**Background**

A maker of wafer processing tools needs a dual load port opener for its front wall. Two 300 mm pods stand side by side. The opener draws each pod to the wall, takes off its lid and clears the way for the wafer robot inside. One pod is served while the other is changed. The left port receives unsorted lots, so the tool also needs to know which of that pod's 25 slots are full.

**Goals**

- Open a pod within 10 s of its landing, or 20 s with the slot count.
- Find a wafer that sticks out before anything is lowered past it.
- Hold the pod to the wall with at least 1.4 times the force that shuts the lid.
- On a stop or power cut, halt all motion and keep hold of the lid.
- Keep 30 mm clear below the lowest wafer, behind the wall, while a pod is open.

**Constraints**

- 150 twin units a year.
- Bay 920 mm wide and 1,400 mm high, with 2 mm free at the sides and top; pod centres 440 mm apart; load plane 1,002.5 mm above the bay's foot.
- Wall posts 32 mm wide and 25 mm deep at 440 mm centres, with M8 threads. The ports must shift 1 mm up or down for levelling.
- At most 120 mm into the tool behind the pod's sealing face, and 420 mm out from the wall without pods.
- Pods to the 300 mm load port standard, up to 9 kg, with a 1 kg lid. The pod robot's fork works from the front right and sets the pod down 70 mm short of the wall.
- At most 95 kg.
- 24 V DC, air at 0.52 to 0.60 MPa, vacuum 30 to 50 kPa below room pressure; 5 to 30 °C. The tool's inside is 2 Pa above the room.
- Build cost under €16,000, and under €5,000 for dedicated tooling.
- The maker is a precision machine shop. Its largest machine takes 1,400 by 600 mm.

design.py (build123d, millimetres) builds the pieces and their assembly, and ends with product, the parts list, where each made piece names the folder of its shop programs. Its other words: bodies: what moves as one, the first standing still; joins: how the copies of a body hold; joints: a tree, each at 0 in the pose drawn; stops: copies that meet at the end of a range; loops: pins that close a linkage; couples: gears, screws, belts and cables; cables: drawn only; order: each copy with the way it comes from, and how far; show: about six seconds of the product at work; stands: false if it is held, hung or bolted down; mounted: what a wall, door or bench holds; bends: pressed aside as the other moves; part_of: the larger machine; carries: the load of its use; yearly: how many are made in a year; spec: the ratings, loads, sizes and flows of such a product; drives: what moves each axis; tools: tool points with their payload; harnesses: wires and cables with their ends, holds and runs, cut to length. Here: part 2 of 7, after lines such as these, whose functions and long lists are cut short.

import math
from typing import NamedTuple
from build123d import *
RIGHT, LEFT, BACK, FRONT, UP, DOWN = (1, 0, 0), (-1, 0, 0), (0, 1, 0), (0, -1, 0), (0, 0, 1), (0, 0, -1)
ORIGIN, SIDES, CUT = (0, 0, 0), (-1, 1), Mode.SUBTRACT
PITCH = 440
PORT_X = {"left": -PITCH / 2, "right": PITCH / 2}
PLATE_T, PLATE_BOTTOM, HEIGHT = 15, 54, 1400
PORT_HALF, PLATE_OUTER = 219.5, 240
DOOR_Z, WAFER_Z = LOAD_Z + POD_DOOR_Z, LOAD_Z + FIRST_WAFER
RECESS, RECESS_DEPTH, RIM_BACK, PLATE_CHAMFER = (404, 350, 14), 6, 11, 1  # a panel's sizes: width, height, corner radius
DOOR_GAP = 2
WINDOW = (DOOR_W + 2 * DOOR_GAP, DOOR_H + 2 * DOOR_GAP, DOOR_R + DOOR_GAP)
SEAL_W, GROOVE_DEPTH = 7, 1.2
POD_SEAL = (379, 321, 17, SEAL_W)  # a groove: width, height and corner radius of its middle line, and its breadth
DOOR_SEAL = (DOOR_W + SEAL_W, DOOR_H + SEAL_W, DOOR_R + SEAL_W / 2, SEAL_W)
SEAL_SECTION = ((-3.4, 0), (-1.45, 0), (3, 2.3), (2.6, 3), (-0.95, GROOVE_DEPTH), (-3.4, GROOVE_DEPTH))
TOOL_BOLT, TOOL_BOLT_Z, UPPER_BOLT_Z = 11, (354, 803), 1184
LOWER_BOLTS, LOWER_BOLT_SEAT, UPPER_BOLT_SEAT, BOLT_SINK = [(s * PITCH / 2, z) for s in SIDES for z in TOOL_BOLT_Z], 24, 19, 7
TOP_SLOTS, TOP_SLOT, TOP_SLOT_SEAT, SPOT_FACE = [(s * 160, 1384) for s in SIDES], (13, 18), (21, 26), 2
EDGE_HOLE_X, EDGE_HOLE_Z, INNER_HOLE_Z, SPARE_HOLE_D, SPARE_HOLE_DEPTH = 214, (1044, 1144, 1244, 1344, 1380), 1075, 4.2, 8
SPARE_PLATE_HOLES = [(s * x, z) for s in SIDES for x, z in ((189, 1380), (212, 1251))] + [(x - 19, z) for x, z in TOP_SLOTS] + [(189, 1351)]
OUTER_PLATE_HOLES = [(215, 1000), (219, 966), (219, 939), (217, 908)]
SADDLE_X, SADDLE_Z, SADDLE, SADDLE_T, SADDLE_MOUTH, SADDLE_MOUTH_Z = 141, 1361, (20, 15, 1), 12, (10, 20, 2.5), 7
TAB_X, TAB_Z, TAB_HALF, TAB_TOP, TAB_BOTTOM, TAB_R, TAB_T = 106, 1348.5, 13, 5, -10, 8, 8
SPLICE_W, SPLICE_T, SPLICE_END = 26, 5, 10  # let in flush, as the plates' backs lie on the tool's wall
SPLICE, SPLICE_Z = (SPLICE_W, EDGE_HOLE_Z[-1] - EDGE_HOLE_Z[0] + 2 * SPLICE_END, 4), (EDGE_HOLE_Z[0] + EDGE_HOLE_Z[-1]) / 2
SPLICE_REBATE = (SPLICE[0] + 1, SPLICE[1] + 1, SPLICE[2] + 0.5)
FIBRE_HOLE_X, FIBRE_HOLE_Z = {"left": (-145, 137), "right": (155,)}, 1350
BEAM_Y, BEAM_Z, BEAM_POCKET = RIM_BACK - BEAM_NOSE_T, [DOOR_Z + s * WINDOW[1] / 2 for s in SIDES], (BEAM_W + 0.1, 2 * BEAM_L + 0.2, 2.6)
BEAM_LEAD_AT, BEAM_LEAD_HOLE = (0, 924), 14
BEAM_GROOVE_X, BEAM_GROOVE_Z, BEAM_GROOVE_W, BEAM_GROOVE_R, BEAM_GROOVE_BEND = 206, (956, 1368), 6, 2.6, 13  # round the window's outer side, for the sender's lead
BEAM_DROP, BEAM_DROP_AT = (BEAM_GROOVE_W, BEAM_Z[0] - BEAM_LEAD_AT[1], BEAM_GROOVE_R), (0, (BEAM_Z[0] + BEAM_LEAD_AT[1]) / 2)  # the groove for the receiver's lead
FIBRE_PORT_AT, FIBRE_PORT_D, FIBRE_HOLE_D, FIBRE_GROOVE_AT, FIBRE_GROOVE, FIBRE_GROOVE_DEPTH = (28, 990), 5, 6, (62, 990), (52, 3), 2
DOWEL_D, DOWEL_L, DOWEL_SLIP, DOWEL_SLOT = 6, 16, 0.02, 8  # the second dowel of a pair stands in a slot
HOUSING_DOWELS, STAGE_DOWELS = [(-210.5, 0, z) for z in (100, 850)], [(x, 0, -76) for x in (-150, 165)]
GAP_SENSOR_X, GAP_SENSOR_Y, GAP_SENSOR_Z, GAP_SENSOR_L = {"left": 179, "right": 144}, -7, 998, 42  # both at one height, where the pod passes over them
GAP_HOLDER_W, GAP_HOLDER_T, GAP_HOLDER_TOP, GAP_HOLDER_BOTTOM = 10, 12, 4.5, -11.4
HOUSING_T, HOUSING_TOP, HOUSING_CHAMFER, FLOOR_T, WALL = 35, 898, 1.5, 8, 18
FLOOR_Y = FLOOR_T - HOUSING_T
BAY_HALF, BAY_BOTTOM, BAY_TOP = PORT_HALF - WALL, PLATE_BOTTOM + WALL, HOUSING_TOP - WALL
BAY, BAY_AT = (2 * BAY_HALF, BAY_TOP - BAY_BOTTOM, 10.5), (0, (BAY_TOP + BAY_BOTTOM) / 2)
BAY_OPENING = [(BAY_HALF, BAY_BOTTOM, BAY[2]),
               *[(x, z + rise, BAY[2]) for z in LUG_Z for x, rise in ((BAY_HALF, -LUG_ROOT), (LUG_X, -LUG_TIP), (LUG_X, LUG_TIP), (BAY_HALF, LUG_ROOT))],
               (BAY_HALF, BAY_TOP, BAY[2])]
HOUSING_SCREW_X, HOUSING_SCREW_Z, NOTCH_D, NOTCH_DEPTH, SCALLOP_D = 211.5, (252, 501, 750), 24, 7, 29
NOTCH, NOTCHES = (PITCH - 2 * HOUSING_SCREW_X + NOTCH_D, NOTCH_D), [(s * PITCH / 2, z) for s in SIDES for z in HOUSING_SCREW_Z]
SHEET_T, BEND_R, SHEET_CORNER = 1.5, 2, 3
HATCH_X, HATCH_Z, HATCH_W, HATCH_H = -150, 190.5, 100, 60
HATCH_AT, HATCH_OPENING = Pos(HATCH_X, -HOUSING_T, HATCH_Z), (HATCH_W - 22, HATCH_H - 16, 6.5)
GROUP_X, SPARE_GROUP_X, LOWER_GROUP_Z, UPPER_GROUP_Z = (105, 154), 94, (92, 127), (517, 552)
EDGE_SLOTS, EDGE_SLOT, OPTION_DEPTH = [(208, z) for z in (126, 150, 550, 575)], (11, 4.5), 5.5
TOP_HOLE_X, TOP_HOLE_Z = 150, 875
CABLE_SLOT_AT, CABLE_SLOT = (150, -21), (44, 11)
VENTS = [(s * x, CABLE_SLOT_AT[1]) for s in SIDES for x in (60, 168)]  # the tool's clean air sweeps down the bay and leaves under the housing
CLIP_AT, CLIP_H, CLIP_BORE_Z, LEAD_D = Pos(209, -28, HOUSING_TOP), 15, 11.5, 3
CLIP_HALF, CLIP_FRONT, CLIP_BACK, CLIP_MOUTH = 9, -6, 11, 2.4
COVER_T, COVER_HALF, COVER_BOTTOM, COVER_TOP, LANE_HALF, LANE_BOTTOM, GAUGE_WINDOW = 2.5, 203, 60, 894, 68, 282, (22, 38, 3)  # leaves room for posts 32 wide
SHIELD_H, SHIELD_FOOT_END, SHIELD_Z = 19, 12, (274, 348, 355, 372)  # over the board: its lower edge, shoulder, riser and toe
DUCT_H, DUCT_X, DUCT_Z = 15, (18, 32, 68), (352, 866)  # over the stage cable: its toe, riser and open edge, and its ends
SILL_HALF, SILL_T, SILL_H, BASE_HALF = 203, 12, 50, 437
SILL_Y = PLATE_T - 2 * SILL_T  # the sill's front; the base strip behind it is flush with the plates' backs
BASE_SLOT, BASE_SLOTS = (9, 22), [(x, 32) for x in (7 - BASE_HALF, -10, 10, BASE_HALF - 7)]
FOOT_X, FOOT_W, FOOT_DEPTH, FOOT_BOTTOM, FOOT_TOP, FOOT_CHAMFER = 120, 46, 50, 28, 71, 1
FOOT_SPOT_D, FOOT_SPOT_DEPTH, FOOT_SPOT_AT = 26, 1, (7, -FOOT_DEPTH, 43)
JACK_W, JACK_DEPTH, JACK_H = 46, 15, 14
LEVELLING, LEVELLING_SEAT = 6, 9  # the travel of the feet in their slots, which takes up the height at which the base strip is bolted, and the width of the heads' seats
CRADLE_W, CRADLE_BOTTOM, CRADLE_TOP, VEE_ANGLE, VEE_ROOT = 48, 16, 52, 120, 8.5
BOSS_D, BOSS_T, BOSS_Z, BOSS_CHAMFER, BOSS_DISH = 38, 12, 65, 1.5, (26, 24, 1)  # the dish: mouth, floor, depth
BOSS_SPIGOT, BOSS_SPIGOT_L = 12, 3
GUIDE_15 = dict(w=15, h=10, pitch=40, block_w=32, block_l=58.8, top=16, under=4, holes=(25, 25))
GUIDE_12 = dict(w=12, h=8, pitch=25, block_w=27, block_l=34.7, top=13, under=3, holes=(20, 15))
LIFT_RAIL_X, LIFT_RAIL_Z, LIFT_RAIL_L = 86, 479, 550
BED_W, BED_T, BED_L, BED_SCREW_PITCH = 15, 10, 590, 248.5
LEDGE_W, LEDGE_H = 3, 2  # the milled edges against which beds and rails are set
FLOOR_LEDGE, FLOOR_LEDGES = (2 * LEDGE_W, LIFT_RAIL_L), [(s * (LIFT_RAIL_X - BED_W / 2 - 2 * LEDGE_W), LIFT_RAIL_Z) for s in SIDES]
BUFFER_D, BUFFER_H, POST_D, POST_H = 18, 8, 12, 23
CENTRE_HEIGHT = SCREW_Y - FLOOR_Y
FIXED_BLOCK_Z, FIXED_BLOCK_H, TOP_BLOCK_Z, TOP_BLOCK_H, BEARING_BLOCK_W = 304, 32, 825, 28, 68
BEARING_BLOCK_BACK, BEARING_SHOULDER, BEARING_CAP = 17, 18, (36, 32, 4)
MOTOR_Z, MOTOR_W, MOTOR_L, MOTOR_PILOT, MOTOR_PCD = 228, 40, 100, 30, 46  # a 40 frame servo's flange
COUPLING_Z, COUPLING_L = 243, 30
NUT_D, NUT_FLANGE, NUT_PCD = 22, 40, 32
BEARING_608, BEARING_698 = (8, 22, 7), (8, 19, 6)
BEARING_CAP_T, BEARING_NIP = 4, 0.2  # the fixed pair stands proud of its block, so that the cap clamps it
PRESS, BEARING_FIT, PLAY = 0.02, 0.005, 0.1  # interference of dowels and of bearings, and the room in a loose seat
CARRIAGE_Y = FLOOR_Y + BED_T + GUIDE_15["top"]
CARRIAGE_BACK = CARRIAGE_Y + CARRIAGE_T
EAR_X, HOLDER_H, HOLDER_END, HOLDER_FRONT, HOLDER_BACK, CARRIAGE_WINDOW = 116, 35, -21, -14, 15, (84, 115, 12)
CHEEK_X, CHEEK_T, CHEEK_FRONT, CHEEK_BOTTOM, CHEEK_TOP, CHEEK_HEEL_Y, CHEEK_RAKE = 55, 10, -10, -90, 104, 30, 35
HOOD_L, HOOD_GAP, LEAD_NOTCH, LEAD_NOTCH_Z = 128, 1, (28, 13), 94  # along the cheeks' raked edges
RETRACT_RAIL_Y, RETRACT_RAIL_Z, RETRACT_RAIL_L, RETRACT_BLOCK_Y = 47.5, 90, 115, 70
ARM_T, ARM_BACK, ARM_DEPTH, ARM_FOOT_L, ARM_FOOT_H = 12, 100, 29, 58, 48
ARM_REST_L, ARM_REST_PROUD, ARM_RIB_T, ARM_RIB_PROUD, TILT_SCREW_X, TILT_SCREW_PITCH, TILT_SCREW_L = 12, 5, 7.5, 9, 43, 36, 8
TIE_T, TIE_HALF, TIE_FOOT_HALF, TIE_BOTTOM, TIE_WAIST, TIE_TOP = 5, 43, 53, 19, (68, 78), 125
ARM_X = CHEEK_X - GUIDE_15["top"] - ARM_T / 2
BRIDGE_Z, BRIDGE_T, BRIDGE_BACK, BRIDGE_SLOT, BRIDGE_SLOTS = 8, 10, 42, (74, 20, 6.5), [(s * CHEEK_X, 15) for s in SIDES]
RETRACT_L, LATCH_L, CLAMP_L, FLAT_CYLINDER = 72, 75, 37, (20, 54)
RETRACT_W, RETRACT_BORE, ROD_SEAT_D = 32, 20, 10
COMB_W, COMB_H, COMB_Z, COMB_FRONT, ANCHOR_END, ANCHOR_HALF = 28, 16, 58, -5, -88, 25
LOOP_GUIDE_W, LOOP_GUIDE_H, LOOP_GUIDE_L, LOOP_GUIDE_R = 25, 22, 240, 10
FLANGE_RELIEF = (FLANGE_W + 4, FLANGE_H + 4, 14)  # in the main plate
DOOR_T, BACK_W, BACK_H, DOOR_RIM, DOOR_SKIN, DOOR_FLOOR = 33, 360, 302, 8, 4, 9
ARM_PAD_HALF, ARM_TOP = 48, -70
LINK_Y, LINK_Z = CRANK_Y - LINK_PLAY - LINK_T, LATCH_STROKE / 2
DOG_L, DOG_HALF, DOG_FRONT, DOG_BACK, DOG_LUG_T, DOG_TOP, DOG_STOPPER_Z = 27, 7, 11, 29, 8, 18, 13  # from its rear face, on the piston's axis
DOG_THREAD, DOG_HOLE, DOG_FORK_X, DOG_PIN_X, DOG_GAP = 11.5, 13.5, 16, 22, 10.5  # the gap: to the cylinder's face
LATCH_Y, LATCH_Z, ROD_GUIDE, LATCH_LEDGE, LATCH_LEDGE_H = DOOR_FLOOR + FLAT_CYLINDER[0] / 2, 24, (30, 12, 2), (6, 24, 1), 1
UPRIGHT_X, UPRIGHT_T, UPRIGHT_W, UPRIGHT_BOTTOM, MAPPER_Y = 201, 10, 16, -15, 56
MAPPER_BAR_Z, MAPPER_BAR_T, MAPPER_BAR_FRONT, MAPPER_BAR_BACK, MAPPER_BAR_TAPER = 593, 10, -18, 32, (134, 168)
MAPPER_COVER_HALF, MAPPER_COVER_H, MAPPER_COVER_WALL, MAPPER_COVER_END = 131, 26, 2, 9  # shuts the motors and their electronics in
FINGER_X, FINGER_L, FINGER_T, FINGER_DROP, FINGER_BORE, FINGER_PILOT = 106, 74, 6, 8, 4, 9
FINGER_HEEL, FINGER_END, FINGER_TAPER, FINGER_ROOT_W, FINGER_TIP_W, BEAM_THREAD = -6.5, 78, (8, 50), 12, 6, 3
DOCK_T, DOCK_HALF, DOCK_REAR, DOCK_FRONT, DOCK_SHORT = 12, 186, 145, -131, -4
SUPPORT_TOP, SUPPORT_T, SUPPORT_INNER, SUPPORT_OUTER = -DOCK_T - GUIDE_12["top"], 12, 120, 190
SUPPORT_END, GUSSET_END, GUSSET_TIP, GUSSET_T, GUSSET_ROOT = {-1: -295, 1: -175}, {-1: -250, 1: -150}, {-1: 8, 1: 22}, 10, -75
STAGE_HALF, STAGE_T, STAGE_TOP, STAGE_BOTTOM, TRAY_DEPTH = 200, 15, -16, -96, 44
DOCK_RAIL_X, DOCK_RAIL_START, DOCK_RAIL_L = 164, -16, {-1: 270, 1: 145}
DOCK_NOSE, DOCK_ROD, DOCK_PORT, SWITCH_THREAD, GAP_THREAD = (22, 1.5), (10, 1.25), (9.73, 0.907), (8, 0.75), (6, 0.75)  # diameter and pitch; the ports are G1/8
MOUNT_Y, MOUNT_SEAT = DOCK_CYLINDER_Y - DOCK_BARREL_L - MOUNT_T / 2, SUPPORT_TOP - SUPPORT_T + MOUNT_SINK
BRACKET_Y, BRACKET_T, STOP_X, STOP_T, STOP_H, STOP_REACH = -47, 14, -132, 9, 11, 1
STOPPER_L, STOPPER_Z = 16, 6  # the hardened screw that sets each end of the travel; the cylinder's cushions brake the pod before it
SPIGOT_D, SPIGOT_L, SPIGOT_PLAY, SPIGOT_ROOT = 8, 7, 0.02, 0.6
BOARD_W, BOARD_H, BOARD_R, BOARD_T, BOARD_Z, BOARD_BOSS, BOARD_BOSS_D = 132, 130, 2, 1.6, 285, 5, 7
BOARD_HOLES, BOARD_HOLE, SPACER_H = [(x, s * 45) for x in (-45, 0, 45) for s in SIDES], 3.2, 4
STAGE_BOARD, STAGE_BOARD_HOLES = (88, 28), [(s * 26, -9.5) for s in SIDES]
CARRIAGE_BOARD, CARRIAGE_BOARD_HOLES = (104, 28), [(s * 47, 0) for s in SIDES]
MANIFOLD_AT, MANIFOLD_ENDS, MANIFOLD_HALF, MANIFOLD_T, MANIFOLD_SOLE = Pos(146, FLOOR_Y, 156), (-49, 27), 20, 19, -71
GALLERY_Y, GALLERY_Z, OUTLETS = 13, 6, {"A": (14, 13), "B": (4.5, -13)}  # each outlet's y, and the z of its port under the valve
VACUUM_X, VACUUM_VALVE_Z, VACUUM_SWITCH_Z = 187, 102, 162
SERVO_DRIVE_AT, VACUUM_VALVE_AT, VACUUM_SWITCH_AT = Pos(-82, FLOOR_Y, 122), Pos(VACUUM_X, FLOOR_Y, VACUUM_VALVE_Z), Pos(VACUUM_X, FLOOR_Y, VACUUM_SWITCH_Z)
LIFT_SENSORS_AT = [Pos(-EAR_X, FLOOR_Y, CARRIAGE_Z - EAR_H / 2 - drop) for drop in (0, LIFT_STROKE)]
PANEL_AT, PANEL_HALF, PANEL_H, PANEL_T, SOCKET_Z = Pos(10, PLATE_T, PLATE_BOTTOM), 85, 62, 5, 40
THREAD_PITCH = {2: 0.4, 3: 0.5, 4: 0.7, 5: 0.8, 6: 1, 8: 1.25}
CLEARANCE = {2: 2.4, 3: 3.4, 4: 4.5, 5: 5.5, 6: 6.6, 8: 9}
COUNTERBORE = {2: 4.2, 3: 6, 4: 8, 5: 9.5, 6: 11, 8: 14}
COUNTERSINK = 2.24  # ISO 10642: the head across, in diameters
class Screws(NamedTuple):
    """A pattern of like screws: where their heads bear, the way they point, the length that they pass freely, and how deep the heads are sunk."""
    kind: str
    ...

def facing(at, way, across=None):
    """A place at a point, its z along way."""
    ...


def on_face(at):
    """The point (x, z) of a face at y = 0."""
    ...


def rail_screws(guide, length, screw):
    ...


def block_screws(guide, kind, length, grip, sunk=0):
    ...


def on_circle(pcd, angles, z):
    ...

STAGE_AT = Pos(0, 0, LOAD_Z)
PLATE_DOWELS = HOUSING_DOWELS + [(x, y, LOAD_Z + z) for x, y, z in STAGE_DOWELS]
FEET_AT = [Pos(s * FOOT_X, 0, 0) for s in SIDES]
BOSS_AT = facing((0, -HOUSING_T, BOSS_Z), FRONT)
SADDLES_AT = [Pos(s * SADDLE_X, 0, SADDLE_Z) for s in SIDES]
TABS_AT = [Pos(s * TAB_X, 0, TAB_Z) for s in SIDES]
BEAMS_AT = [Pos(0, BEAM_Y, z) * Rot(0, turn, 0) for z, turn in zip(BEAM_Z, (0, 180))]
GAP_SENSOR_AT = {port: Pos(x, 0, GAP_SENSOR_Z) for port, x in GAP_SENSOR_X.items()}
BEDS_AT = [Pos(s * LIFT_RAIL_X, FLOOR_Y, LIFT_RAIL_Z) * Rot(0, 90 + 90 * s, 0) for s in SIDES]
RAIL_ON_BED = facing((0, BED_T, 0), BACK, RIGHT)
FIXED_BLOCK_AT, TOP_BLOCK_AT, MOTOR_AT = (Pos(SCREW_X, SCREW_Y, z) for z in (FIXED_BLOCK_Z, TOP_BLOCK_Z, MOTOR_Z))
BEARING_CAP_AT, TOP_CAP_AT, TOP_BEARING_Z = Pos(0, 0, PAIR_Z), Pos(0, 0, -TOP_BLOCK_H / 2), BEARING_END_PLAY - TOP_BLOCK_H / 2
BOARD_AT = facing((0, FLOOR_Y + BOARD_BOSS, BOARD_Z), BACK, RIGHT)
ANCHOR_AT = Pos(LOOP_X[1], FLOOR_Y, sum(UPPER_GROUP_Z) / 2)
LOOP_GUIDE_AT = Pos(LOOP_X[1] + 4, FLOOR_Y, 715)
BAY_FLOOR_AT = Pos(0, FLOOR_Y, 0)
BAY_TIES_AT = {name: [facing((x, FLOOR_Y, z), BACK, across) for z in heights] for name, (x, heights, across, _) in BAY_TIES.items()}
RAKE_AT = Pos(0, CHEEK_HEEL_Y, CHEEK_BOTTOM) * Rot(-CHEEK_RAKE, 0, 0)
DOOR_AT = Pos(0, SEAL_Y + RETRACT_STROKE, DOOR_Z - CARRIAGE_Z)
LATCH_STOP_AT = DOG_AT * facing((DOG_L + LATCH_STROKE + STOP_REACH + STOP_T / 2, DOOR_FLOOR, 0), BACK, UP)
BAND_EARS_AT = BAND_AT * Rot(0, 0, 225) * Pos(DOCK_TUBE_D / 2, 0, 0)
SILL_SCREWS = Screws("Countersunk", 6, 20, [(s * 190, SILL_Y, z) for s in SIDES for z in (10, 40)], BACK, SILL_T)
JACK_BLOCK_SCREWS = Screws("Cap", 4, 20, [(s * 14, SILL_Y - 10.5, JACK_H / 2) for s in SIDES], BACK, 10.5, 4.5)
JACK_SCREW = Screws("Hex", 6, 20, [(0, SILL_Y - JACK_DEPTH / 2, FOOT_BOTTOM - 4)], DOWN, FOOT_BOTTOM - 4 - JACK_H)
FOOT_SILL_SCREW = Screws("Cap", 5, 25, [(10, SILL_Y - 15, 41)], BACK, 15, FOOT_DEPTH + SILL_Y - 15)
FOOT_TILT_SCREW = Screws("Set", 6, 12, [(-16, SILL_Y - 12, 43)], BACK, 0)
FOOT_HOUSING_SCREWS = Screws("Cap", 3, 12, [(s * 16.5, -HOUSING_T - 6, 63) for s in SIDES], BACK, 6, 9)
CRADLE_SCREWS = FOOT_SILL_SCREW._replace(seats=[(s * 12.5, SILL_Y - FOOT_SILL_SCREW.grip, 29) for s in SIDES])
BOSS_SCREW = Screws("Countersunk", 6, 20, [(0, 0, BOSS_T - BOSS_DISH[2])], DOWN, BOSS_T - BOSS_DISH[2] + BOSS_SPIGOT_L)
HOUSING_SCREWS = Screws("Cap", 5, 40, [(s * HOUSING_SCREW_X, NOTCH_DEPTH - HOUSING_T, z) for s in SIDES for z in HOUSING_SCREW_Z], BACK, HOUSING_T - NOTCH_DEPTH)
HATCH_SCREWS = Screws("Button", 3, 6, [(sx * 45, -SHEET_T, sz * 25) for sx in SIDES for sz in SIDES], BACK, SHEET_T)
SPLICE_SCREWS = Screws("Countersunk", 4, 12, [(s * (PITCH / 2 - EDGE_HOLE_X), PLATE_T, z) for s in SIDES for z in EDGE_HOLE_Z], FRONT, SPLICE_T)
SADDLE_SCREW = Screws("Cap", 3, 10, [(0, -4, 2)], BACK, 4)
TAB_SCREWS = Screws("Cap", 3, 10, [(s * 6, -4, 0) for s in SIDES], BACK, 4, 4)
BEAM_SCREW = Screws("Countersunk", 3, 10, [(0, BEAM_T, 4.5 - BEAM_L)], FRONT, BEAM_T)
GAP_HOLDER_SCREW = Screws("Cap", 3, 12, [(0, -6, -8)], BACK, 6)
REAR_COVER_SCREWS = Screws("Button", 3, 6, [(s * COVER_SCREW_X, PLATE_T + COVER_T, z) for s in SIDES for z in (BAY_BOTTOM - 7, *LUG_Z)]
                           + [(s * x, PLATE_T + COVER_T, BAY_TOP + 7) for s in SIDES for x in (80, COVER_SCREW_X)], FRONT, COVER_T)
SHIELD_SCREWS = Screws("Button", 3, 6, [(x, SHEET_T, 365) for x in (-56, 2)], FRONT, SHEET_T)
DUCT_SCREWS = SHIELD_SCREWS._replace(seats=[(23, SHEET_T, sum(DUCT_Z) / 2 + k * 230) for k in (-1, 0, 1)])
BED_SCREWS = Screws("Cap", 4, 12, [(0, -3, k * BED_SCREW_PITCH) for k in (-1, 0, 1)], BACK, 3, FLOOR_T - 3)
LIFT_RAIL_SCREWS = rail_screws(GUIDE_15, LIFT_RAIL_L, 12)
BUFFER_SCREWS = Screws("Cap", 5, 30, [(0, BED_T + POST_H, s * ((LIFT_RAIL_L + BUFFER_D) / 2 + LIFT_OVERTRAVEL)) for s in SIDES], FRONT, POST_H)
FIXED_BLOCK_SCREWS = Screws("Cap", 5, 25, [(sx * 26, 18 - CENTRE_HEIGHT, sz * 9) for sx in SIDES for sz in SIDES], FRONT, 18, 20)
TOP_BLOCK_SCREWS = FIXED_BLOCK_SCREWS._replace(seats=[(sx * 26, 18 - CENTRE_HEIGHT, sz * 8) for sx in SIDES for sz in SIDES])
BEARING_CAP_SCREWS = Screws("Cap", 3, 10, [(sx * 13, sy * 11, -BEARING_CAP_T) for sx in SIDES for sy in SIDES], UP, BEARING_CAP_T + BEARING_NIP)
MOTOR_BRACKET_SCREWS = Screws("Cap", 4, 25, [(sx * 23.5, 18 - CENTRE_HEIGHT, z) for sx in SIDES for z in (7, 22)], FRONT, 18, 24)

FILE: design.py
MOTOR_SCREWS = Screws("Cap", 4, 12, on_circle(MOTOR_PCD, (45, 225), -5), UP, 5)
COUPLING_SCREWS = Screws("Cap", 3, 8, [(6.6, 3, z) for z in (5, COUPLING_L - 5)], FRONT, 3.5, 8)
BAND_SCREW = Screws("Cap", 3, 8, [(4.5, 3.5, 0)], FRONT, 4).at(BAND_EARS_AT)
NUT_SCREWS = Screws("Cap", 4, 16, on_circle(NUT_PCD, (30, 150, 210, 330), -8), UP, 8)
LIFT_BLOCK_SCREWS = block_screws(GUIDE_15, "Cap", 10, 6.5, 3.5)
HOLDER_SCREWS = Screws("Cap", 5, 12, [(-EAR_X, CARRIAGE_Y + 4.5, z) for z in (-14, -31)], FRONT, 4.5, 5.5)
CAP_SCREWS = Screws("Countersunk", 3, 8, [(s * 9.5, 3, 0) for s in SIDES], FRONT, 3)
COMB_SCREWS = Screws("Cap", 3, 12, [(CHEEK_X + 4, 2, COMB_Z + s * 4) for s in SIDES], RIGHT, CHEEK_T - 4, 4)
LOOP_GUIDE_SCREWS = Screws("Cap", 3, 20, [(0, 16.5, s * 90) for s in SIDES], FRONT, 16.5, LOOP_GUIDE_H - 16.5)
TIE_MOUNT_SCREW = Screws("Countersunk", 3, 6, [(0, 0, 2.5)], DOWN, 2.5)
CHEEK_SCREWS = {s: Screws("Cap", 5, 16, [(s * (CHEEK_X + CHEEK_T / 2), CARRIAGE_BACK - 4.5, z) for z in (-11, -33, -80)], BACK, 4.5, 5.5) for s in SIDES}
BRIDGE_SCREWS = {s: Screws("Cap", 4, 12, [(s * (CHEEK_X + 5), y, BRIDGE_Z + BRIDGE_T / 2) for y in (0, 32)], (-s, 0, 0), 5, 5) for s in SIDES}
RETRACT_SCREWS = Screws("Cap", 4, 10, [(x, -RETRACT_W / 2 - 4, z) for x, z in ((-11.5, -14), (11.5, -48))], BACK, 4, 6)
RETRACT_RAIL_SCREWS = rail_screws(GUIDE_15, RETRACT_RAIL_L, 12)
ARM_FOOT_SCREWS = block_screws(GUIDE_15, "Cap", 12, 8.5, 3.5)
TIE_SCREWS = Screws("Button", 4, 12, [(s * ARM_X, ARM_BACK + TIE_T, RETRACT_RAIL_Z + z) for s in SIDES for z in (0, 26)], FRONT, TIE_T)
DOOR_SCREWS = Screws("Cap", 5, 16, [(s * ARM_X, DOOR_T + 6.5, z) for s in SIDES for z in (-135, -92)], FRONT, 6.5, 5.5)
# These lean the arms until all four of the door's pads bear under air, and lock each other; the feet's screws are tightened after them
DOOR_TILT_SCREWS = {s: Screws("Set", 5, TILT_SCREW_L, [(s * TILT_SCREW_X, RETRACT_BLOCK_Y + sy * TILT_SCREW_PITCH / 2, RETRACT_RAIL_Z - GUIDE_15["block_w"] / 2 - TILT_SCREW_L)
                                                       for sy in SIDES], UP, 0) for s in SIDES}
DOOR_COVER_SCREWS = Screws("Button", 3, 6, [(sx * (BACK_W - DOOR_RIM) / 2, DOOR_T + SHEET_T, z) for sx in SIDES for z in (-125, 0, 125)]
                           + [(sx * 110, DOOR_T + SHEET_T, sz * (BACK_H - DOOR_RIM) / 2) for sx in SIDES for sz in SIDES], FRONT, SHEET_T)
KEY_BLOCK_SCREWS = Screws("Cap", 3, 10, [(s * 11, DOOR_FLOOR + 5, -17) for s in SIDES], FRONT, 5)
ROD_GUIDE_SCREWS = Screws("Cap", 3, 12, [(s * 10, DOOR_FLOOR + 7, 0) for s in SIDES], FRONT, 7, LINK_Y - DOOR_FLOOR - 7)
LATCH_SCREWS = Screws("Cap", 3, 20, [(5, s * 20, z) for s in SIDES for z in (-16, 16 - LATCH_L)], LEFT, 15, 5)
DOG_STOPPER = Screws("Set", 5, STOPPER_L, [(STOPPER_L - DOG_GAP, LATCH_Y, DOG_STOPPER_Z)], LEFT, STOPPER_L - DOG_GAP - DOG_LUG_T)
OUTRIGGER_SCREWS = Screws("Cap", 5, 16, [(CHEEK_X + 5.5, 0, z) for z in (26, 60)], RIGHT, 4.5, 5.5)
UPRIGHT_SCREWS = Screws("Cap", 5, 16, [(UPRIGHT_X + 4.5, 0, z) for z in (46, 116)], LEFT, 4.5, 5.5)
MAPPER_BAR_SCREWS = Screws("Cap", 3, 16, [(sx * (UPRIGHT_X + UPRIGHT_T / 2), sy * 4, MAPPER_BAR_T) for sx in SIDES for sy in SIDES], DOWN, MAPPER_BAR_T)
FINGER_MOTOR_SCREWS = Screws("Cap", 3, 12, [(s * 12, 0, -6.5) for s in SIDES], UP, 6.5, 3.5)
MAPPER_COVER_SCREWS = Screws("Cap", 3, 20, [(s * (MAPPER_COVER_HALF - MAPPER_COVER_END / 2), 0, MAPPER_BAR_T + 13) for s in SIDES], DOWN, 13, MAPPER_COVER_H - 13)
FINGER_SET_SCREW = Screws("Set", 3, 5, [(FINGER_HEEL, 0, FINGER_T / 2)], RIGHT, 0)
STAGE_SCREWS = Screws("Cap", 8, 30, [(s * x, -STAGE_T, z) for s in SIDES for x, z in ((187, -85), (55, -32))], BACK, STAGE_T)
SUPPORT_SCREWS = {s: Screws("Cap", 5, 20, [(s * x, -6, SUPPORT_TOP - SUPPORT_T / 2) for x in (132, 180)], FRONT, STAGE_T - 6, 6) for s in SIDES}
GUSSET_ROOT_SCREW = {s: SUPPORT_SCREWS[s]._replace(seats=[(s * (SUPPORT_OUTER - GUSSET_T / 2), -6, -66)]) for s in SIDES}
GUSSET_SCREWS = {s: Screws("Cap", 4, 12, [(s * (SUPPORT_OUTER - GUSSET_T / 2), y, SUPPORT_TOP - 7) for y in (-60, GUSSET_END[s] + 60)], DOWN, 5, 7) for s in SIDES}
TRAY_SCREWS = Screws("Button", 3, 6, [(x, -STAGE_T / 2, STAGE_BOTTOM - SHEET_T) for x in (-170, 0, 170)], UP, SHEET_T)
MOUNT_SCREWS = Screws("Cap", 5, 16, [(x, MOUNT_Y, MOUNT_SEAT - 8.5) for x in (-127, -149)], UP, 8.5, 5.5)
DOCK_RAIL_SCREWS = {s: rail_screws(GUIDE_12, DOCK_RAIL_L[s], 10) for s in SIDES}
DOCK_BLOCK_SCREWS = block_screws(GUIDE_12, "Cap", 12, 9, 3)
STOP_SCREWS = Screws("Cap", 3, 12, [(s * 7, 0, 6) for s in SIDES], DOWN, 6, 5)
LATCH_STOP_SCREWS = STOP_SCREWS._replace(length=10).at(LATCH_STOP_AT)
STOPPER = Screws("Set", 5, STOPPER_L, [(0, STOPPER_L - STOP_REACH - STOP_T / 2, STOPPER_Z)], FRONT, STOPPER_L - STOP_REACH - STOP_T)
BRACKET_SCREWS = Screws("Cap", 5, 12, [(x, BRACKET_Y, 6 - DOCK_T) for x in (-128, -109)], DOWN, 6, 6)
KINEMATIC_SCREW = Screws("Countersunk", 4, 12, [(0, 0, -DOCK_T)], UP, DOCK_T - SPIGOT_L)
PRESENCE_SCREWS = Screws("Countersunk", 3, 10, [(s * 9, 0, 0) for s in SIDES], DOWN, 5)
CLAMP_BODY_SCREWS = Screws("Cap", 4, 16, [(s * 14, 104, -DOCK_T - 8) for s in SIDES], UP, 8)
CLAMP_SCREWS = Screws("Cap", 3, 35, [(s * 10, s * 10, -29) for s in SIDES], UP, 29, CLAMP_L - 29)
STAGE_BOARD_SCREWS, CARRIAGE_BOARD_SCREWS = (Screws("Cap", 3, 10, [(x, y, BOARD_T) for x, y in holes], DOWN, BOARD_T + SPACER_H) for holes in (STAGE_BOARD_HOLES, CARRIAGE_BOARD_HOLES))
BOARD_SCREWS = Screws("Button", 3, 6, [(x, y, BOARD_T) for x, y in BOARD_HOLES], DOWN, BOARD_T)
MANIFOLD_SCREWS = Screws("Cap", 4, 12, [(x, FLOOR_Y + 6, z) for x in GROUP_X for z in LOWER_GROUP_Z], FRONT, 6).seen_from(MANIFOLD_AT)
ANCHOR_SCREWS = Screws("Countersunk", 4, 10, [(x, FLOOR_Y + 4, z) for x in GROUP_X for z in UPPER_GROUP_Z], FRONT, 4).seen_from(ANCHOR_AT)
VALVE_SCREWS = Screws("Cap", 2, 8, [(s * 2.6, 4, 0) for s in SIDES], FRONT, 4, 19)
DUMP_SCREWS = Screws("Cap", 3, 10, [(0, 4, s * 15) for s in SIDES], FRONT, 4, 19)
GALLERY_PLUGS = Screws("Set", 6, 6, [(MANIFOLD_ENDS[1], GALLERY_Y, s * GALLERY_Z) for s in SIDES], LEFT, 0)  # set in thread sealant
SERVO_DRIVE_SCREWS = Screws("Cap", 3, 8, [(0, 4, s * 41) for s in SIDES], FRONT, 4)
VACUUM_UNIT_SCREWS = SERVO_DRIVE_SCREWS._replace(seats=[(0, 4, s * 20) for s in SIDES])
MAPPER_UNIT_SCREWS = Screws("Cap", 3, 10, [(0, 4, s * 27) for s in SIDES], FRONT, 4)
EARTH_SCREW = Screws("Button", 4, 6, [(-38, PANEL_T, WALL + 5)], FRONT, 0)
BONDING_SCREW = EARTH_SCREW._replace(seats=[(-22, 0, PANEL_H - 7)], way=BACK)
CLIP_SCREWS = Screws("Cap", 3, 12, [(s * 4.5, 6.5, 6) for s in SIDES], DOWN, 6, 9)
LIFT_SENSOR_SCREWS = Screws("Countersunk", 3, 10, [(0, 6, z) for z in (-9, 0)], FRONT, 6)
PANEL_SCREWS = Screws("Cap", 4, 12, [(x, PANEL_T, WALL / 2) for x in (-70, 0, 70)], FRONT, PANEL_T)
SERIAL_SCREWS = Screws("Button", 3, 6, [(s * 12.5, 1, 0) for s in SIDES], FRONT, 1)

# ---- Bent sheets, by the corners of their middle lines
HALF_T = SHEET_T / 2
SHIELD_LINE = [(SHIELD_H - HALF_T, SHIELD_Z[0]), (SHIELD_H - HALF_T, SHIELD_Z[2]), (HALF_T, SHIELD_Z[2]), (HALF_T, SHIELD_Z[3])]
DUCT_LINE = [(DUCT_X[2], DUCT_H - HALF_T), (DUCT_X[1], DUCT_H - HALF_T), (DUCT_X[1], HALF_T), (DUCT_X[0], HALF_T)]
HOOD_LINE = [*(tuple((RAKE_AT * Pos(0, HALF_T, z)).position)[1:] for z in (HOOD_L, -HALF_T * math.tan(math.radians(90 - CHEEK_RAKE) / 2))),
             (CARRIAGE_BACK + HOOD_GAP, CHEEK_BOTTOM - HALF_T)]
ARM_COVER_TOP = DOOR_AT.position.Z + ARM_TOP + DOOR_GAP + HALF_T
ARM_COVER_LINE = [(ARM_BACK + HALF_T, TIE_TOP + HOOD_GAP), (ARM_BACK + HALF_T, ARM_COVER_TOP), (DOOR_AT.position.Y + DOOR_T + SHEET_T + HOOD_GAP, ARM_COVER_TOP)]


# ---- Features
def block(x, y, z, mode=Mode.ADD):
    """A box between two values of each coordinate."""
    with Locations((sum(x) / 2, sum(y) / 2, sum(z) / 2)):
        Box(abs(x[1] - x[0]), abs(y[1] - y[0]), abs(z[1] - z[0]), mode=mode)


def rounds(d, length, points=(ORIGIN,), way=UP, mode=Mode.ADD):
    with Locations(*[facing(p, way) for p in points]):
        Cylinder(d / 2, length, align=(Align.CENTER, Align.CENTER, Align.MIN), mode=mode)


def drill(d, depth, points=(ORIGIN,), way=UP):
    rounds(d, depth, points, way, CUT)


def ream(d, depth, points, way):
    """Blind reamed holes, with the drill's run-out below."""
    drill(d, depth, points, way)
    drill(round(d, 1) - 0.2, depth + 1, points, way)


def countersink(d, depth, points, way):
    with Locations(*[facing(p, way) for p in points]):
        Cone(d / 2 + depth, d / 2, depth, align=(Align.CENTER, Align.CENTER, Align.MIN), mode=CUT)


def outline(*corners):
    """A sketch through corners (u, v) or (u, v, radius)."""
    with BuildSketch() as sketch:
        with BuildLine():
            Polyline(*[c[:2] for c in corners], close=True)
        make_face()
        for u, v, radius in (c for c in corners if len(c) == 3):
            fillet(sketch.vertices().sort_by_distance((u, v, 0))[0], radius)
    return sketch.sketch


def symmetric(*half):
    """An outline from the corners of its right half, going up."""
    return outline(*half, *[(-u, *rest) for u, *rest in reversed(half) if u])


def panel(w, h, r, *centres):
    """A sketch of round-cornered rectangles."""
    with BuildSketch() as sketch:
        with Locations(*centres or [(0, 0)]):
            RectangleRounded(w, h, r)
    return sketch.sketch


def slots(w, h, *centres):
    with BuildSketch() as sketch:
        with Locations(*centres or [(0, 0)]):
            SlotOverall(max(w, h), min(w, h), rotation=90 * (h > w))
    return sketch.sketch


def loop(w, h, r, cord):
    with BuildSketch() as sketch:
        RectangleRounded(w + cord, h + cord, r + cord / 2)
        RectangleRounded(w - cord, h - cord, r - cord / 2, mode=CUT)
    return sketch.sketch


def folded(corners):
    """The section of a bent sheet, from the corners of its middle line."""
    with BuildSketch() as sketch:
        with BuildLine():
            FilletPolyline(*corners, radius=BEND_R + SHEET_T / 2)
        trace(line_width=SHEET_T)
    return sketch.sketch


def hexagon(across_flats):
    with BuildSketch() as sketch:
        RegularPolygon(across_flats / 2, 6, major_radius=False)
    return sketch.sketch


def along_x(sketch, x0, x1, mode=Mode.ADD):
    """Extrudes a sketch in (y, z)."""
    extrude(Plane.YZ.offset(min(x0, x1)) * sketch, abs(x1 - x0), dir=RIGHT, mode=mode)


def along_y(sketch, y0, y1, mode=Mode.ADD):
    """Extrudes a sketch in (x, z)."""
    extrude(Plane.XZ.offset(-min(y0, y1)) * sketch, abs(y1 - y0), dir=BACK, mode=mode)


def along_z(sketch, z0, z1, mode=Mode.ADD):
    """Extrudes a sketch in (x, y)."""
    extrude(Plane.XY.offset(min(z0, z1)) * sketch, abs(z1 - z0), dir=UP, mode=mode)


def turned(*corners):
    """Revolves a profile in (radius, z)."""
    revolve(Plane.XZ * outline(*corners), Axis.Z)


def round_corners(part):
    """Rounds the corners of a sheet's cut outline."""
    fillet([edge for edge in part.edges() if math.isclose(edge.length, SHEET_T, abs_tol=0.001)], SHEET_CORNER)


def clear(screws):
    """Clearance holes, with their counterbores or countersinks."""
    drill(CLEARANCE[screws.d], screws.grip, screws.seats, screws.way)
    if screws.sunk:
        drill(COUNTERBORE[screws.d], screws.sunk, screws.seats, -Vector(screws.way))
    if screws.kind == "Countersunk":
        countersink(screws.d, (COUNTERSINK - 1) * screws.d / 2, screws.seats, screws.way)


def thread_depth(screws):
    return math.ceil(2 * (screws.length - screws.grip + 1.5 * THREAD_PITCH[screws.d])) / 2


def tap(screws, through=0):
    """Tapped holes: through a wall of that thickness, or blind with the drill's run-out below the thread."""
    drill(screws.d, through or thread_depth(screws), screws.mouths(), screws.way)
    if not through:
        pitch = THREAD_PITCH[screws.d]
        drill(screws.d - pitch, thread_depth(screws) + 1.5 * pitch, screws.mouths(), screws.way)


def clear_slots(screws):
    """Upright counterbored slots for screws that point to the back."""
    y, centres = screws.seats[0][1], [(x, z) for x, _, z in screws.seats]
    along_y(slots(CLEARANCE[screws.d], CLEARANCE[screws.d] + LEVELLING, *centres), y, y + screws.grip, CUT)
    along_y(slots(LEVELLING_SEAT, LEVELLING_SEAT + LEVELLING, *centres), y - screws.sunk, y, CUT)


# ---- Base
def make_base_strip():
    with BuildPart() as part:
        block((-BASE_HALF, BASE_HALF), (PLATE_T - SILL_T, PLATE_T), (0, SILL_H))
        tap(SILL_SCREWS.at(*[Pos(x, 0, 0) for x in PORT_X.values()]), SILL_T)
        along_y(slots(*BASE_SLOT, *BASE_SLOTS), PLATE_T - SILL_T, PLATE_T, CUT)  # M8 to the tool's frame
    return part.part


def make_sill():
    with BuildPart() as part:
        block((-SILL_HALF, SILL_HALF), (SILL_Y, SILL_Y + SILL_T), (0, SILL_H))
        clear(SILL_SCREWS)
        for screws in (JACK_BLOCK_SCREWS.at(*FEET_AT), FOOT_SILL_SCREW.at(*FEET_AT), CRADLE_SCREWS):
            tap(screws, SILL_T)
    return part.part


def make_jack_block():
    with BuildPart() as part:
        along_y(panel(JACK_W, JACK_H, 1, (0, JACK_H / 2)), SILL_Y - JACK_DEPTH, SILL_Y)
        clear(JACK_BLOCK_SCREWS)
        tap(JACK_SCREW, JACK_H)
    return part.part


def make_foot_block():
    with BuildPart() as part:
        along_y(panel(FOOT_W, FOOT_TOP - FOOT_BOTTOM, 2, (0, (FOOT_TOP + FOOT_BOTTOM) / 2)), -FOOT_DEPTH, SILL_Y)
        chamfer(part.faces().sort_by(Axis.Y)[0].edges(), FOOT_CHAMFER)
        block((-FOOT_W, FOOT_W), (-HOUSING_T, 0), (PLATE_BOTTOM, FOOT_TOP), CUT)
        drill(FOOT_SPOT_D, FOOT_SPOT_DEPTH, [FOOT_SPOT_AT], BACK)
        clear(FOOT_HOUSING_SCREWS)
        clear_slots(FOOT_SILL_SCREW)
        tap(FOOT_TILT_SCREW, FOOT_TILT_SCREW.length)
        drill(CLEARANCE[6], FOOT_DEPTH, FOOT_TILT_SCREW.seats, FRONT)
    return part.part


def make_cradle():
    half = math.radians(VEE_ANGLE / 2)
    apex = BOSS_Z - BOSS_D / 2 / math.sin(half)
    mouth, w = (CRADLE_TOP - apex) * math.tan(half), CRADLE_W / 2
    with BuildPart() as part:
        along_y(symmetric((w, CRADLE_BOTTOM, 2), (w, CRADLE_TOP, 5), (mouth, CRADLE_TOP), (0, apex, VEE_ROOT)), -FOOT_DEPTH, SILL_Y)
        clear_slots(CRADLE_SCREWS)
    return part.part


def make_seat_boss():
    r, spigot, (mouth, floor, depth) = BOSS_D / 2, BOSS_SPIGOT / 2 - 0.02, BOSS_DISH
    with BuildPart() as part:
        turned((0, -BOSS_SPIGOT_L), (spigot - 0.4, -BOSS_SPIGOT_L), (spigot, 0.4 - BOSS_SPIGOT_L), (spigot, 0), (r, 0), (r, BOSS_T - BOSS_CHAMFER), (r - BOSS_CHAMFER, BOSS_T),
               (mouth / 2, BOSS_T), (floor / 2, BOSS_T - depth), (0, BOSS_T - depth))
        clear(BOSS_SCREW)
    return part.part


# ---- Frame
def beam_groove(out):
    """The corners of the groove that takes the sender's lead round one side of the window."""
    g, x, (low, high) = BEAM_GROOVE_W / 2, BEAM_GROOVE_X, BEAM_GROOVE_Z
    left, right = ([(-s * g, BEAM_Z[1], BEAM_GROOVE_R), (-s * g, high + s * g, BEAM_GROOVE_BEND + s * g), (x + s * g, high + s * g, BEAM_GROOVE_BEND + s * g),
                    (x + s * g, low - s * g, BEAM_GROOVE_BEND + s * g), (s * g, low - s * g, BEAM_GROOVE_BEND - s * g), (s * g, BEAM_LEAD_AT[1], BEAM_GROOVE_R)] for s in SIDES)
    return [(out * u, v, r) for u, v, r in left + right[::-1]]

def main_plate(port):
    out = math.copysign(1, PORT_X[port])
    lower_bolts = [(x, 0, z) for x, z in LOWER_BOLTS]
    upper_bolt = [(out * PITCH / 2, 0, UPPER_BOLT_Z)]
    with BuildPart() as part:
        block((-out * PORT_HALF, out * PLATE_OUTER), (0, PLATE_T), (PLATE_BOTTOM, HEIGHT))
        chamfer(part.faces().sort_by(Axis.Y)[0].edges(), PLATE_CHAMFER)
        # Window: the pod's recess, the opening, the seal's groove and the relief for the door's flange
        along_y(panel(*RECESS, (0, DOOR_Z)), 0, RECESS_DEPTH, CUT)
        along_y(panel(*WINDOW, (0, DOOR_Z)), 0, PLATE_T, CUT)
        along_y(Pos(0, DOOR_Z) * loop(*POD_SEAL), RECESS_DEPTH, RECESS_DEPTH + GROOVE_DEPTH, CUT)
        along_y(panel(*FLANGE_RELIEF, (0, DOOR_Z)), RIM_BACK, PLATE_T, CUT)
        along_y(symmetric(*BAY_OPENING), 0, PLATE_T, CUT)
        # Let into the back: the splice strip, and the protrusion beam's heads with their leads
        along_y(panel(*SPLICE_REBATE, (-PORT_X[port], SPLICE_Z)), PLATE_T - SPLICE_T, PLATE_T, CUT)
        along_y(panel(*BEAM_POCKET, *[(0, z) for z in BEAM_Z]), BEAM_Y, PLATE_T, CUT)
        along_y(outline(*beam_groove(out)), RIM_BACK, PLATE_T, CUT)
        along_y(panel(*BEAM_DROP, BEAM_DROP_AT), RIM_BACK, PLATE_T, CUT)
        # M8 bolts with washers to the tool's wall: the holes leave 1.5 each way to level the ports
        drill(TOOL_BOLT, PLATE_T, lower_bolts + upper_bolt, BACK)
        drill(LOWER_BOLT_SEAT, BOLT_SINK, lower_bolts, BACK)
        drill(UPPER_BOLT_SEAT, SPOT_FACE, upper_bolt, BACK)
        along_y(slots(*TOP_SLOT, *TOP_SLOTS), 0, PLATE_T, CUT)
        along_y(slots(*TOP_SLOT_SEAT, *TOP_SLOTS), 0, SPOT_FACE, CUT)
        # Holes for the tool's trim, and for fibres
        drill(SPARE_HOLE_D, SPARE_HOLE_DEPTH, [on_face(at) for at in SPARE_PLATE_HOLES] + [(out * x, 0, z) for x, z in OUTER_PLATE_HOLES]
              + [(out * EDGE_HOLE_X, 0, z) for z in EDGE_HOLE_Z] + [(-out * EDGE_HOLE_X, 0, INNER_HOLE_Z)], BACK)
        drill(FIBRE_HOLE_D, PLATE_T, [(x, 0, FIBRE_HOLE_Z) for x in FIBRE_HOLE_X[port]], BACK)
        drill(FIBRE_PORT_D, PLATE_T, [on_face(FIBRE_PORT_AT)], BACK)
        along_y(slots(*FIBRE_GROOVE, FIBRE_GROOVE_AT), 0, FIBRE_GROOVE_DEPTH, CUT)
        drill(BEAM_LEAD_HOLE, PLATE_T, [on_face(BEAM_LEAD_AT)], BACK)
        drill(DOWEL_D - PRESS, PLATE_T, PLATE_DOWELS, BACK)
        for screws in (HOUSING_SCREWS, STAGE_SCREWS.at(STAGE_AT), SPLICE_SCREWS.seen_from(Pos(PORT_X[port], 0, 0))):
            tap(screws, PLATE_T)
        for screws in (REAR_COVER_SCREWS, PANEL_SCREWS.at(PANEL_AT), BEAM_SCREW.at(*BEAMS_AT), GAP_HOLDER_SCREW.at(GAP_SENSOR_AT[port])):
            tap(screws)
        if port == "left":
            tap(SADDLE_SCREW.at(*SADDLES_AT))
            tap(TAB_SCREWS.at(*TABS_AT))
    return part.part


def make_left_main_plate():
    return main_plate("left")


def make_right_main_plate():
    return main_plate("right")


def make_drive_housing():
    front = -HOUSING_T
    with BuildPart() as part:
        block((-PORT_HALF, PORT_HALF), (front, 0), (PLATE_BOTTOM, HOUSING_TOP))
        chamfer(part.faces().sort_by(Axis.Y)[0].edges(), HOUSING_CHAMFER)
        along_y(panel(*BAY, BAY_AT), FLOOR_Y, 0, CUT)
        along_y(slots(*FLOOR_LEDGE, *FLOOR_LEDGES), FLOOR_Y, FLOOR_Y + BOARD_BOSS)  # ribs that line up the rail beds
        drill(DOWEL_D + DOWEL_SLIP, DOWEL_L / 2 + 2, HOUSING_DOWELS[:1], FRONT)
        along_y(slots(DOWEL_D + DOWEL_SLIP, DOWEL_SLOT, HOUSING_DOWELS[1][::2]), -DOWEL_L / 2 - 2, 0, CUT)
        rounds(BOARD_BOSS_D, BOARD_BOSS, BOARD_SCREWS.at(BOARD_AT).mouths(), FRONT)
        # Scallops for the tool's bolts, notches for the housing's own screws
        drill(SCALLOP_D, HOUSING_T, [(x, front, z) for x, z in LOWER_BOLTS], BACK)
        along_y(slots(*NOTCH, *NOTCHES), front, front + NOTCH_DEPTH, CUT)
        clear(HOUSING_SCREWS)
        clear(BED_SCREWS.at(*BEDS_AT))
        along_y(panel(*HATCH_OPENING, (HATCH_X, HATCH_Z)), front, FLOOR_Y, CUT)
        along_z(slots(*CABLE_SLOT, CABLE_SLOT_AT), BAY_TOP, HOUSING_TOP, CUT)
        along_z(slots(*CABLE_SLOT, *VENTS), PLATE_BOTTOM, BAY_BOTTOM, CUT)
        for screws in (HATCH_SCREWS.at(HATCH_AT), FIXED_BLOCK_SCREWS.at(FIXED_BLOCK_AT), TOP_BLOCK_SCREWS.at(TOP_BLOCK_AT),
                       MOTOR_BRACKET_SCREWS.at(MOTOR_AT), MANIFOLD_SCREWS.at(MANIFOLD_AT), ANCHOR_SCREWS.at(ANCHOR_AT)):
            tap(screws, FLOOR_T)
        for screws in (FOOT_HOUSING_SCREWS.at(*FEET_AT), BOSS_SCREW.at(BOSS_AT), BOARD_SCREWS.at(BOARD_AT), SERVO_DRIVE_SCREWS.at(SERVO_DRIVE_AT),
                       VACUUM_UNIT_SCREWS.at(VACUUM_VALVE_AT, VACUUM_SWITCH_AT), LIFT_SENSOR_SCREWS.at(*LIFT_SENSORS_AT), CLIP_SCREWS.at(CLIP_AT),
                       LOOP_GUIDE_SCREWS.at(LOOP_GUIDE_AT), SHIELD_SCREWS.at(BAY_FLOOR_AT), DUCT_SCREWS.at(BAY_FLOOR_AT),
                       *(TIE_MOUNT_SCREW.at(*places) for places in BAY_TIES_AT.values())):
            tap(screws)
        drill(BOSS_SPIGOT, BOSS_SPIGOT_L + 0.2, [BOSS_AT.position], BACK)
        # Holes and slots for options
        drill(SPARE_HOLE_D, OPTION_DEPTH, [(SPARE_GROUP_X, front, z) for z in LOWER_GROUP_Z + UPPER_GROUP_Z] + [(s * TOP_HOLE_X, front, TOP_HOLE_Z) for s in SIDES], BACK)
        along_y(slots(*EDGE_SLOT, *EDGE_SLOTS), front, front + OPTION_DEPTH, CUT)
    return part.part


def make_motor_hatch():
    with BuildPart() as part:
        along_y(panel(HATCH_W, HATCH_H, 2), -SHEET_T, 0)
        clear(HATCH_SCREWS)
    return part.part


def make_rear_cover():
    """With the door up, it swings out from under the mapper, bottom first."""
    top, low, x = COVER_TOP, COVER_BOTTOM, PANEL_AT.position.X
    notch, notch_top = PANEL_HALF + 1, PLATE_BOTTOM + PANEL_H + 1
    with BuildPart() as part:
        along_y(outline((-COVER_HALF, low, 3), (x - notch, low), (x - notch, notch_top, 2), (x + notch, notch_top, 2), (x + notch, low), (COVER_HALF, low, 3), (COVER_HALF, top, 3),
                        (LANE_HALF, top, 3), (LANE_HALF, LANE_BOTTOM, 3), (-LANE_HALF, LANE_BOTTOM, 3), (-LANE_HALF, top, 3), (-COVER_HALF, top, 3)), PLATE_T, PLATE_T + COVER_T)
        along_y(panel(*GAUGE_WINDOW, (VACUUM_X, VACUUM_SWITCH_Z)), PLATE_T, PLATE_T + COVER_T, CUT)  # to read and set the vacuum switch
        clear(REAR_COVER_SCREWS)
    return part.part


def make_board_shield():
    _, shoulder, _, toe = SHIELD_Z
    with BuildPart() as part:
        along_x(folded(SHIELD_LINE), -BOARD_W / 2, BOARD_W / 2)
        block((SHIELD_FOOT_END, BOARD_W / 2), (0, SHIELD_H), (shoulder, toe), CUT)  # for the stage cable
        round_corners(part)
        clear(SHIELD_SCREWS)
    return part.part


def make_cable_duct():
    with BuildPart() as part:
        along_z(folded(DUCT_LINE), *DUCT_Z)
        round_corners(part)
        clear(DUCT_SCREWS)
    return part.part


def make_splice_strip():
    with BuildPart() as part:
        along_y(panel(*SPLICE, (0, SPLICE_Z)), PLATE_T - SPLICE_T, PLATE_T)
        clear(SPLICE_SCREWS)
    return part.part


def make_cable_saddle():
    with BuildPart() as part:
        along_y(panel(*SADDLE), -SADDLE_T, 0)
        along_y(panel(*SADDLE_MOUTH, (0, SADDLE_MOUTH_Z)), -SADDLE_T, -SADDLE_SCREW.grip, CUT)
        clear(SADDLE_SCREW)
    return part.part


def make_guide_tab():
    with BuildPart() as part:
        along_y(symmetric((TAB_HALF, TAB_BOTTOM, TAB_R), (TAB_HALF, TAB_TOP, 1)), -TAB_T, 0)
        clear(TAB_SCREWS)
    return part.part


def make_gap_sensor_holder():
    with BuildPart() as part:
        along_x(outline((0, GAP_HOLDER_BOTTOM), (0, GAP_HOLDER_TOP), (-GAP_HOLDER_T, GAP_HOLDER_TOP, 4), (-GAP_HOLDER_T, GAP_HOLDER_BOTTOM)), -GAP_HOLDER_W / 2, GAP_HOLDER_W / 2)
        drill(GAP_THREAD[0], GAP_HOLDER_W, [(-GAP_HOLDER_W / 2, GAP_SENSOR_Y, 0)], RIGHT)  # M6 x 0.75
        block((-GAP_HOLDER_W, GAP_HOLDER_W), (-GAP_HOLDER_T, -GAP_HOLDER_SCREW.grip), (GAP_HOLDER_BOTTOM, -GAP_HOLDER_TOP), CUT)
        clear(GAP_HOLDER_SCREW)
    return part.part


def make_cable_clip():
    with BuildPart() as part:
        along_x(outline((CLIP_FRONT, 0), (CLIP_BACK, 0), (CLIP_BACK, CLIP_H, 1), (CLIP_FRONT, CLIP_H, 4.5)), -CLIP_HALF, CLIP_HALF)
        drill(LEAD_D, 2 * CLIP_HALF, [(-CLIP_HALF, 0, CLIP_BORE_Z)], RIGHT)
        block((-CLIP_HALF, CLIP_HALF), (-CLIP_MOUTH / 2, CLIP_MOUTH / 2), (CLIP_BORE_Z, CLIP_H), CUT)
        clear(CLIP_SCREWS)
    return part.part


def seal(sizes):
    """A lip seal, moulded as one loop."""
    w, h, r, _ = sizes
    middle = (Plane.XZ * panel(w, h, r)).wire()
    with BuildPart() as part:
        sweep(outline(*[(w / 2 + out, -up) for out, up in SEAL_SECTION]), middle)
    return part.part


def make_pod_seal():
    return seal(POD_SEAL)


def make_door_seal():
    return seal(DOOR_SEAL)


# ---- Lift
def make_rail_bed():
    with BuildPart() as part:
        block((-BED_W / 2, BED_W / 2 + LEDGE_W), (0, BED_T), (-BED_L / 2, BED_L / 2))
        block((BED_W / 2, BED_W / 2 + LEDGE_W), (BED_T, BED_T + LEDGE_H), (-LIFT_RAIL_L / 2, LIFT_RAIL_L / 2))
        for screws in (BED_SCREWS, LIFT_RAIL_SCREWS.at(RAIL_ON_BED), BUFFER_SCREWS):
            tap(screws, BED_T)
    return part.part


def make_buffer_post():
    """Takes the motor's peak thrust, should the carriage overrun."""
    shoulder = POST_H - BUFFER_H
    with BuildPart() as part:
        turned((0, 0), (BED_W / 2, 0), (BED_W / 2, shoulder), (POST_D / 2, shoulder), (POST_D / 2, POST_H), (0, POST_H))
        drill(CLEARANCE[BUFFER_SCREWS.d], POST_H)
    return part.part


def bearing_block(height, screws, seat, cap_screws):
    """A pillow block for the ball screw; seat: the diameter and depth of the 608 seat in its lower face."""
    w = BEARING_BLOCK_W / 2
    with BuildPart() as part:
        along_z(symmetric((w, -CENTRE_HEIGHT), (w, BEARING_BLOCK_BACK, 2)), -height / 2, height / 2)
        drill(BEARING_SHOULDER, height, [(0, 0, -height / 2)])
        drill(*seat, [(0, 0, -height / 2)])
        clear(screws)
        tap(cap_screws)
    return part.part


def make_fixed_bearing_block():
    return bearing_block(FIXED_BLOCK_H, FIXED_BLOCK_SCREWS, (BEARING_608[1] - BEARING_FIT, 2 * BEARING_608[2] - BEARING_NIP), BEARING_CAP_SCREWS.at(BEARING_CAP_AT))


def make_bearing_cap():
    with BuildPart() as part:
        along_z(panel(*BEARING_CAP), -BEARING_CAP_T, 0)
        drill(BEARING_SHOULDER, BEARING_CAP_T, way=DOWN)
        clear(BEARING_CAP_SCREWS)
    return part.part
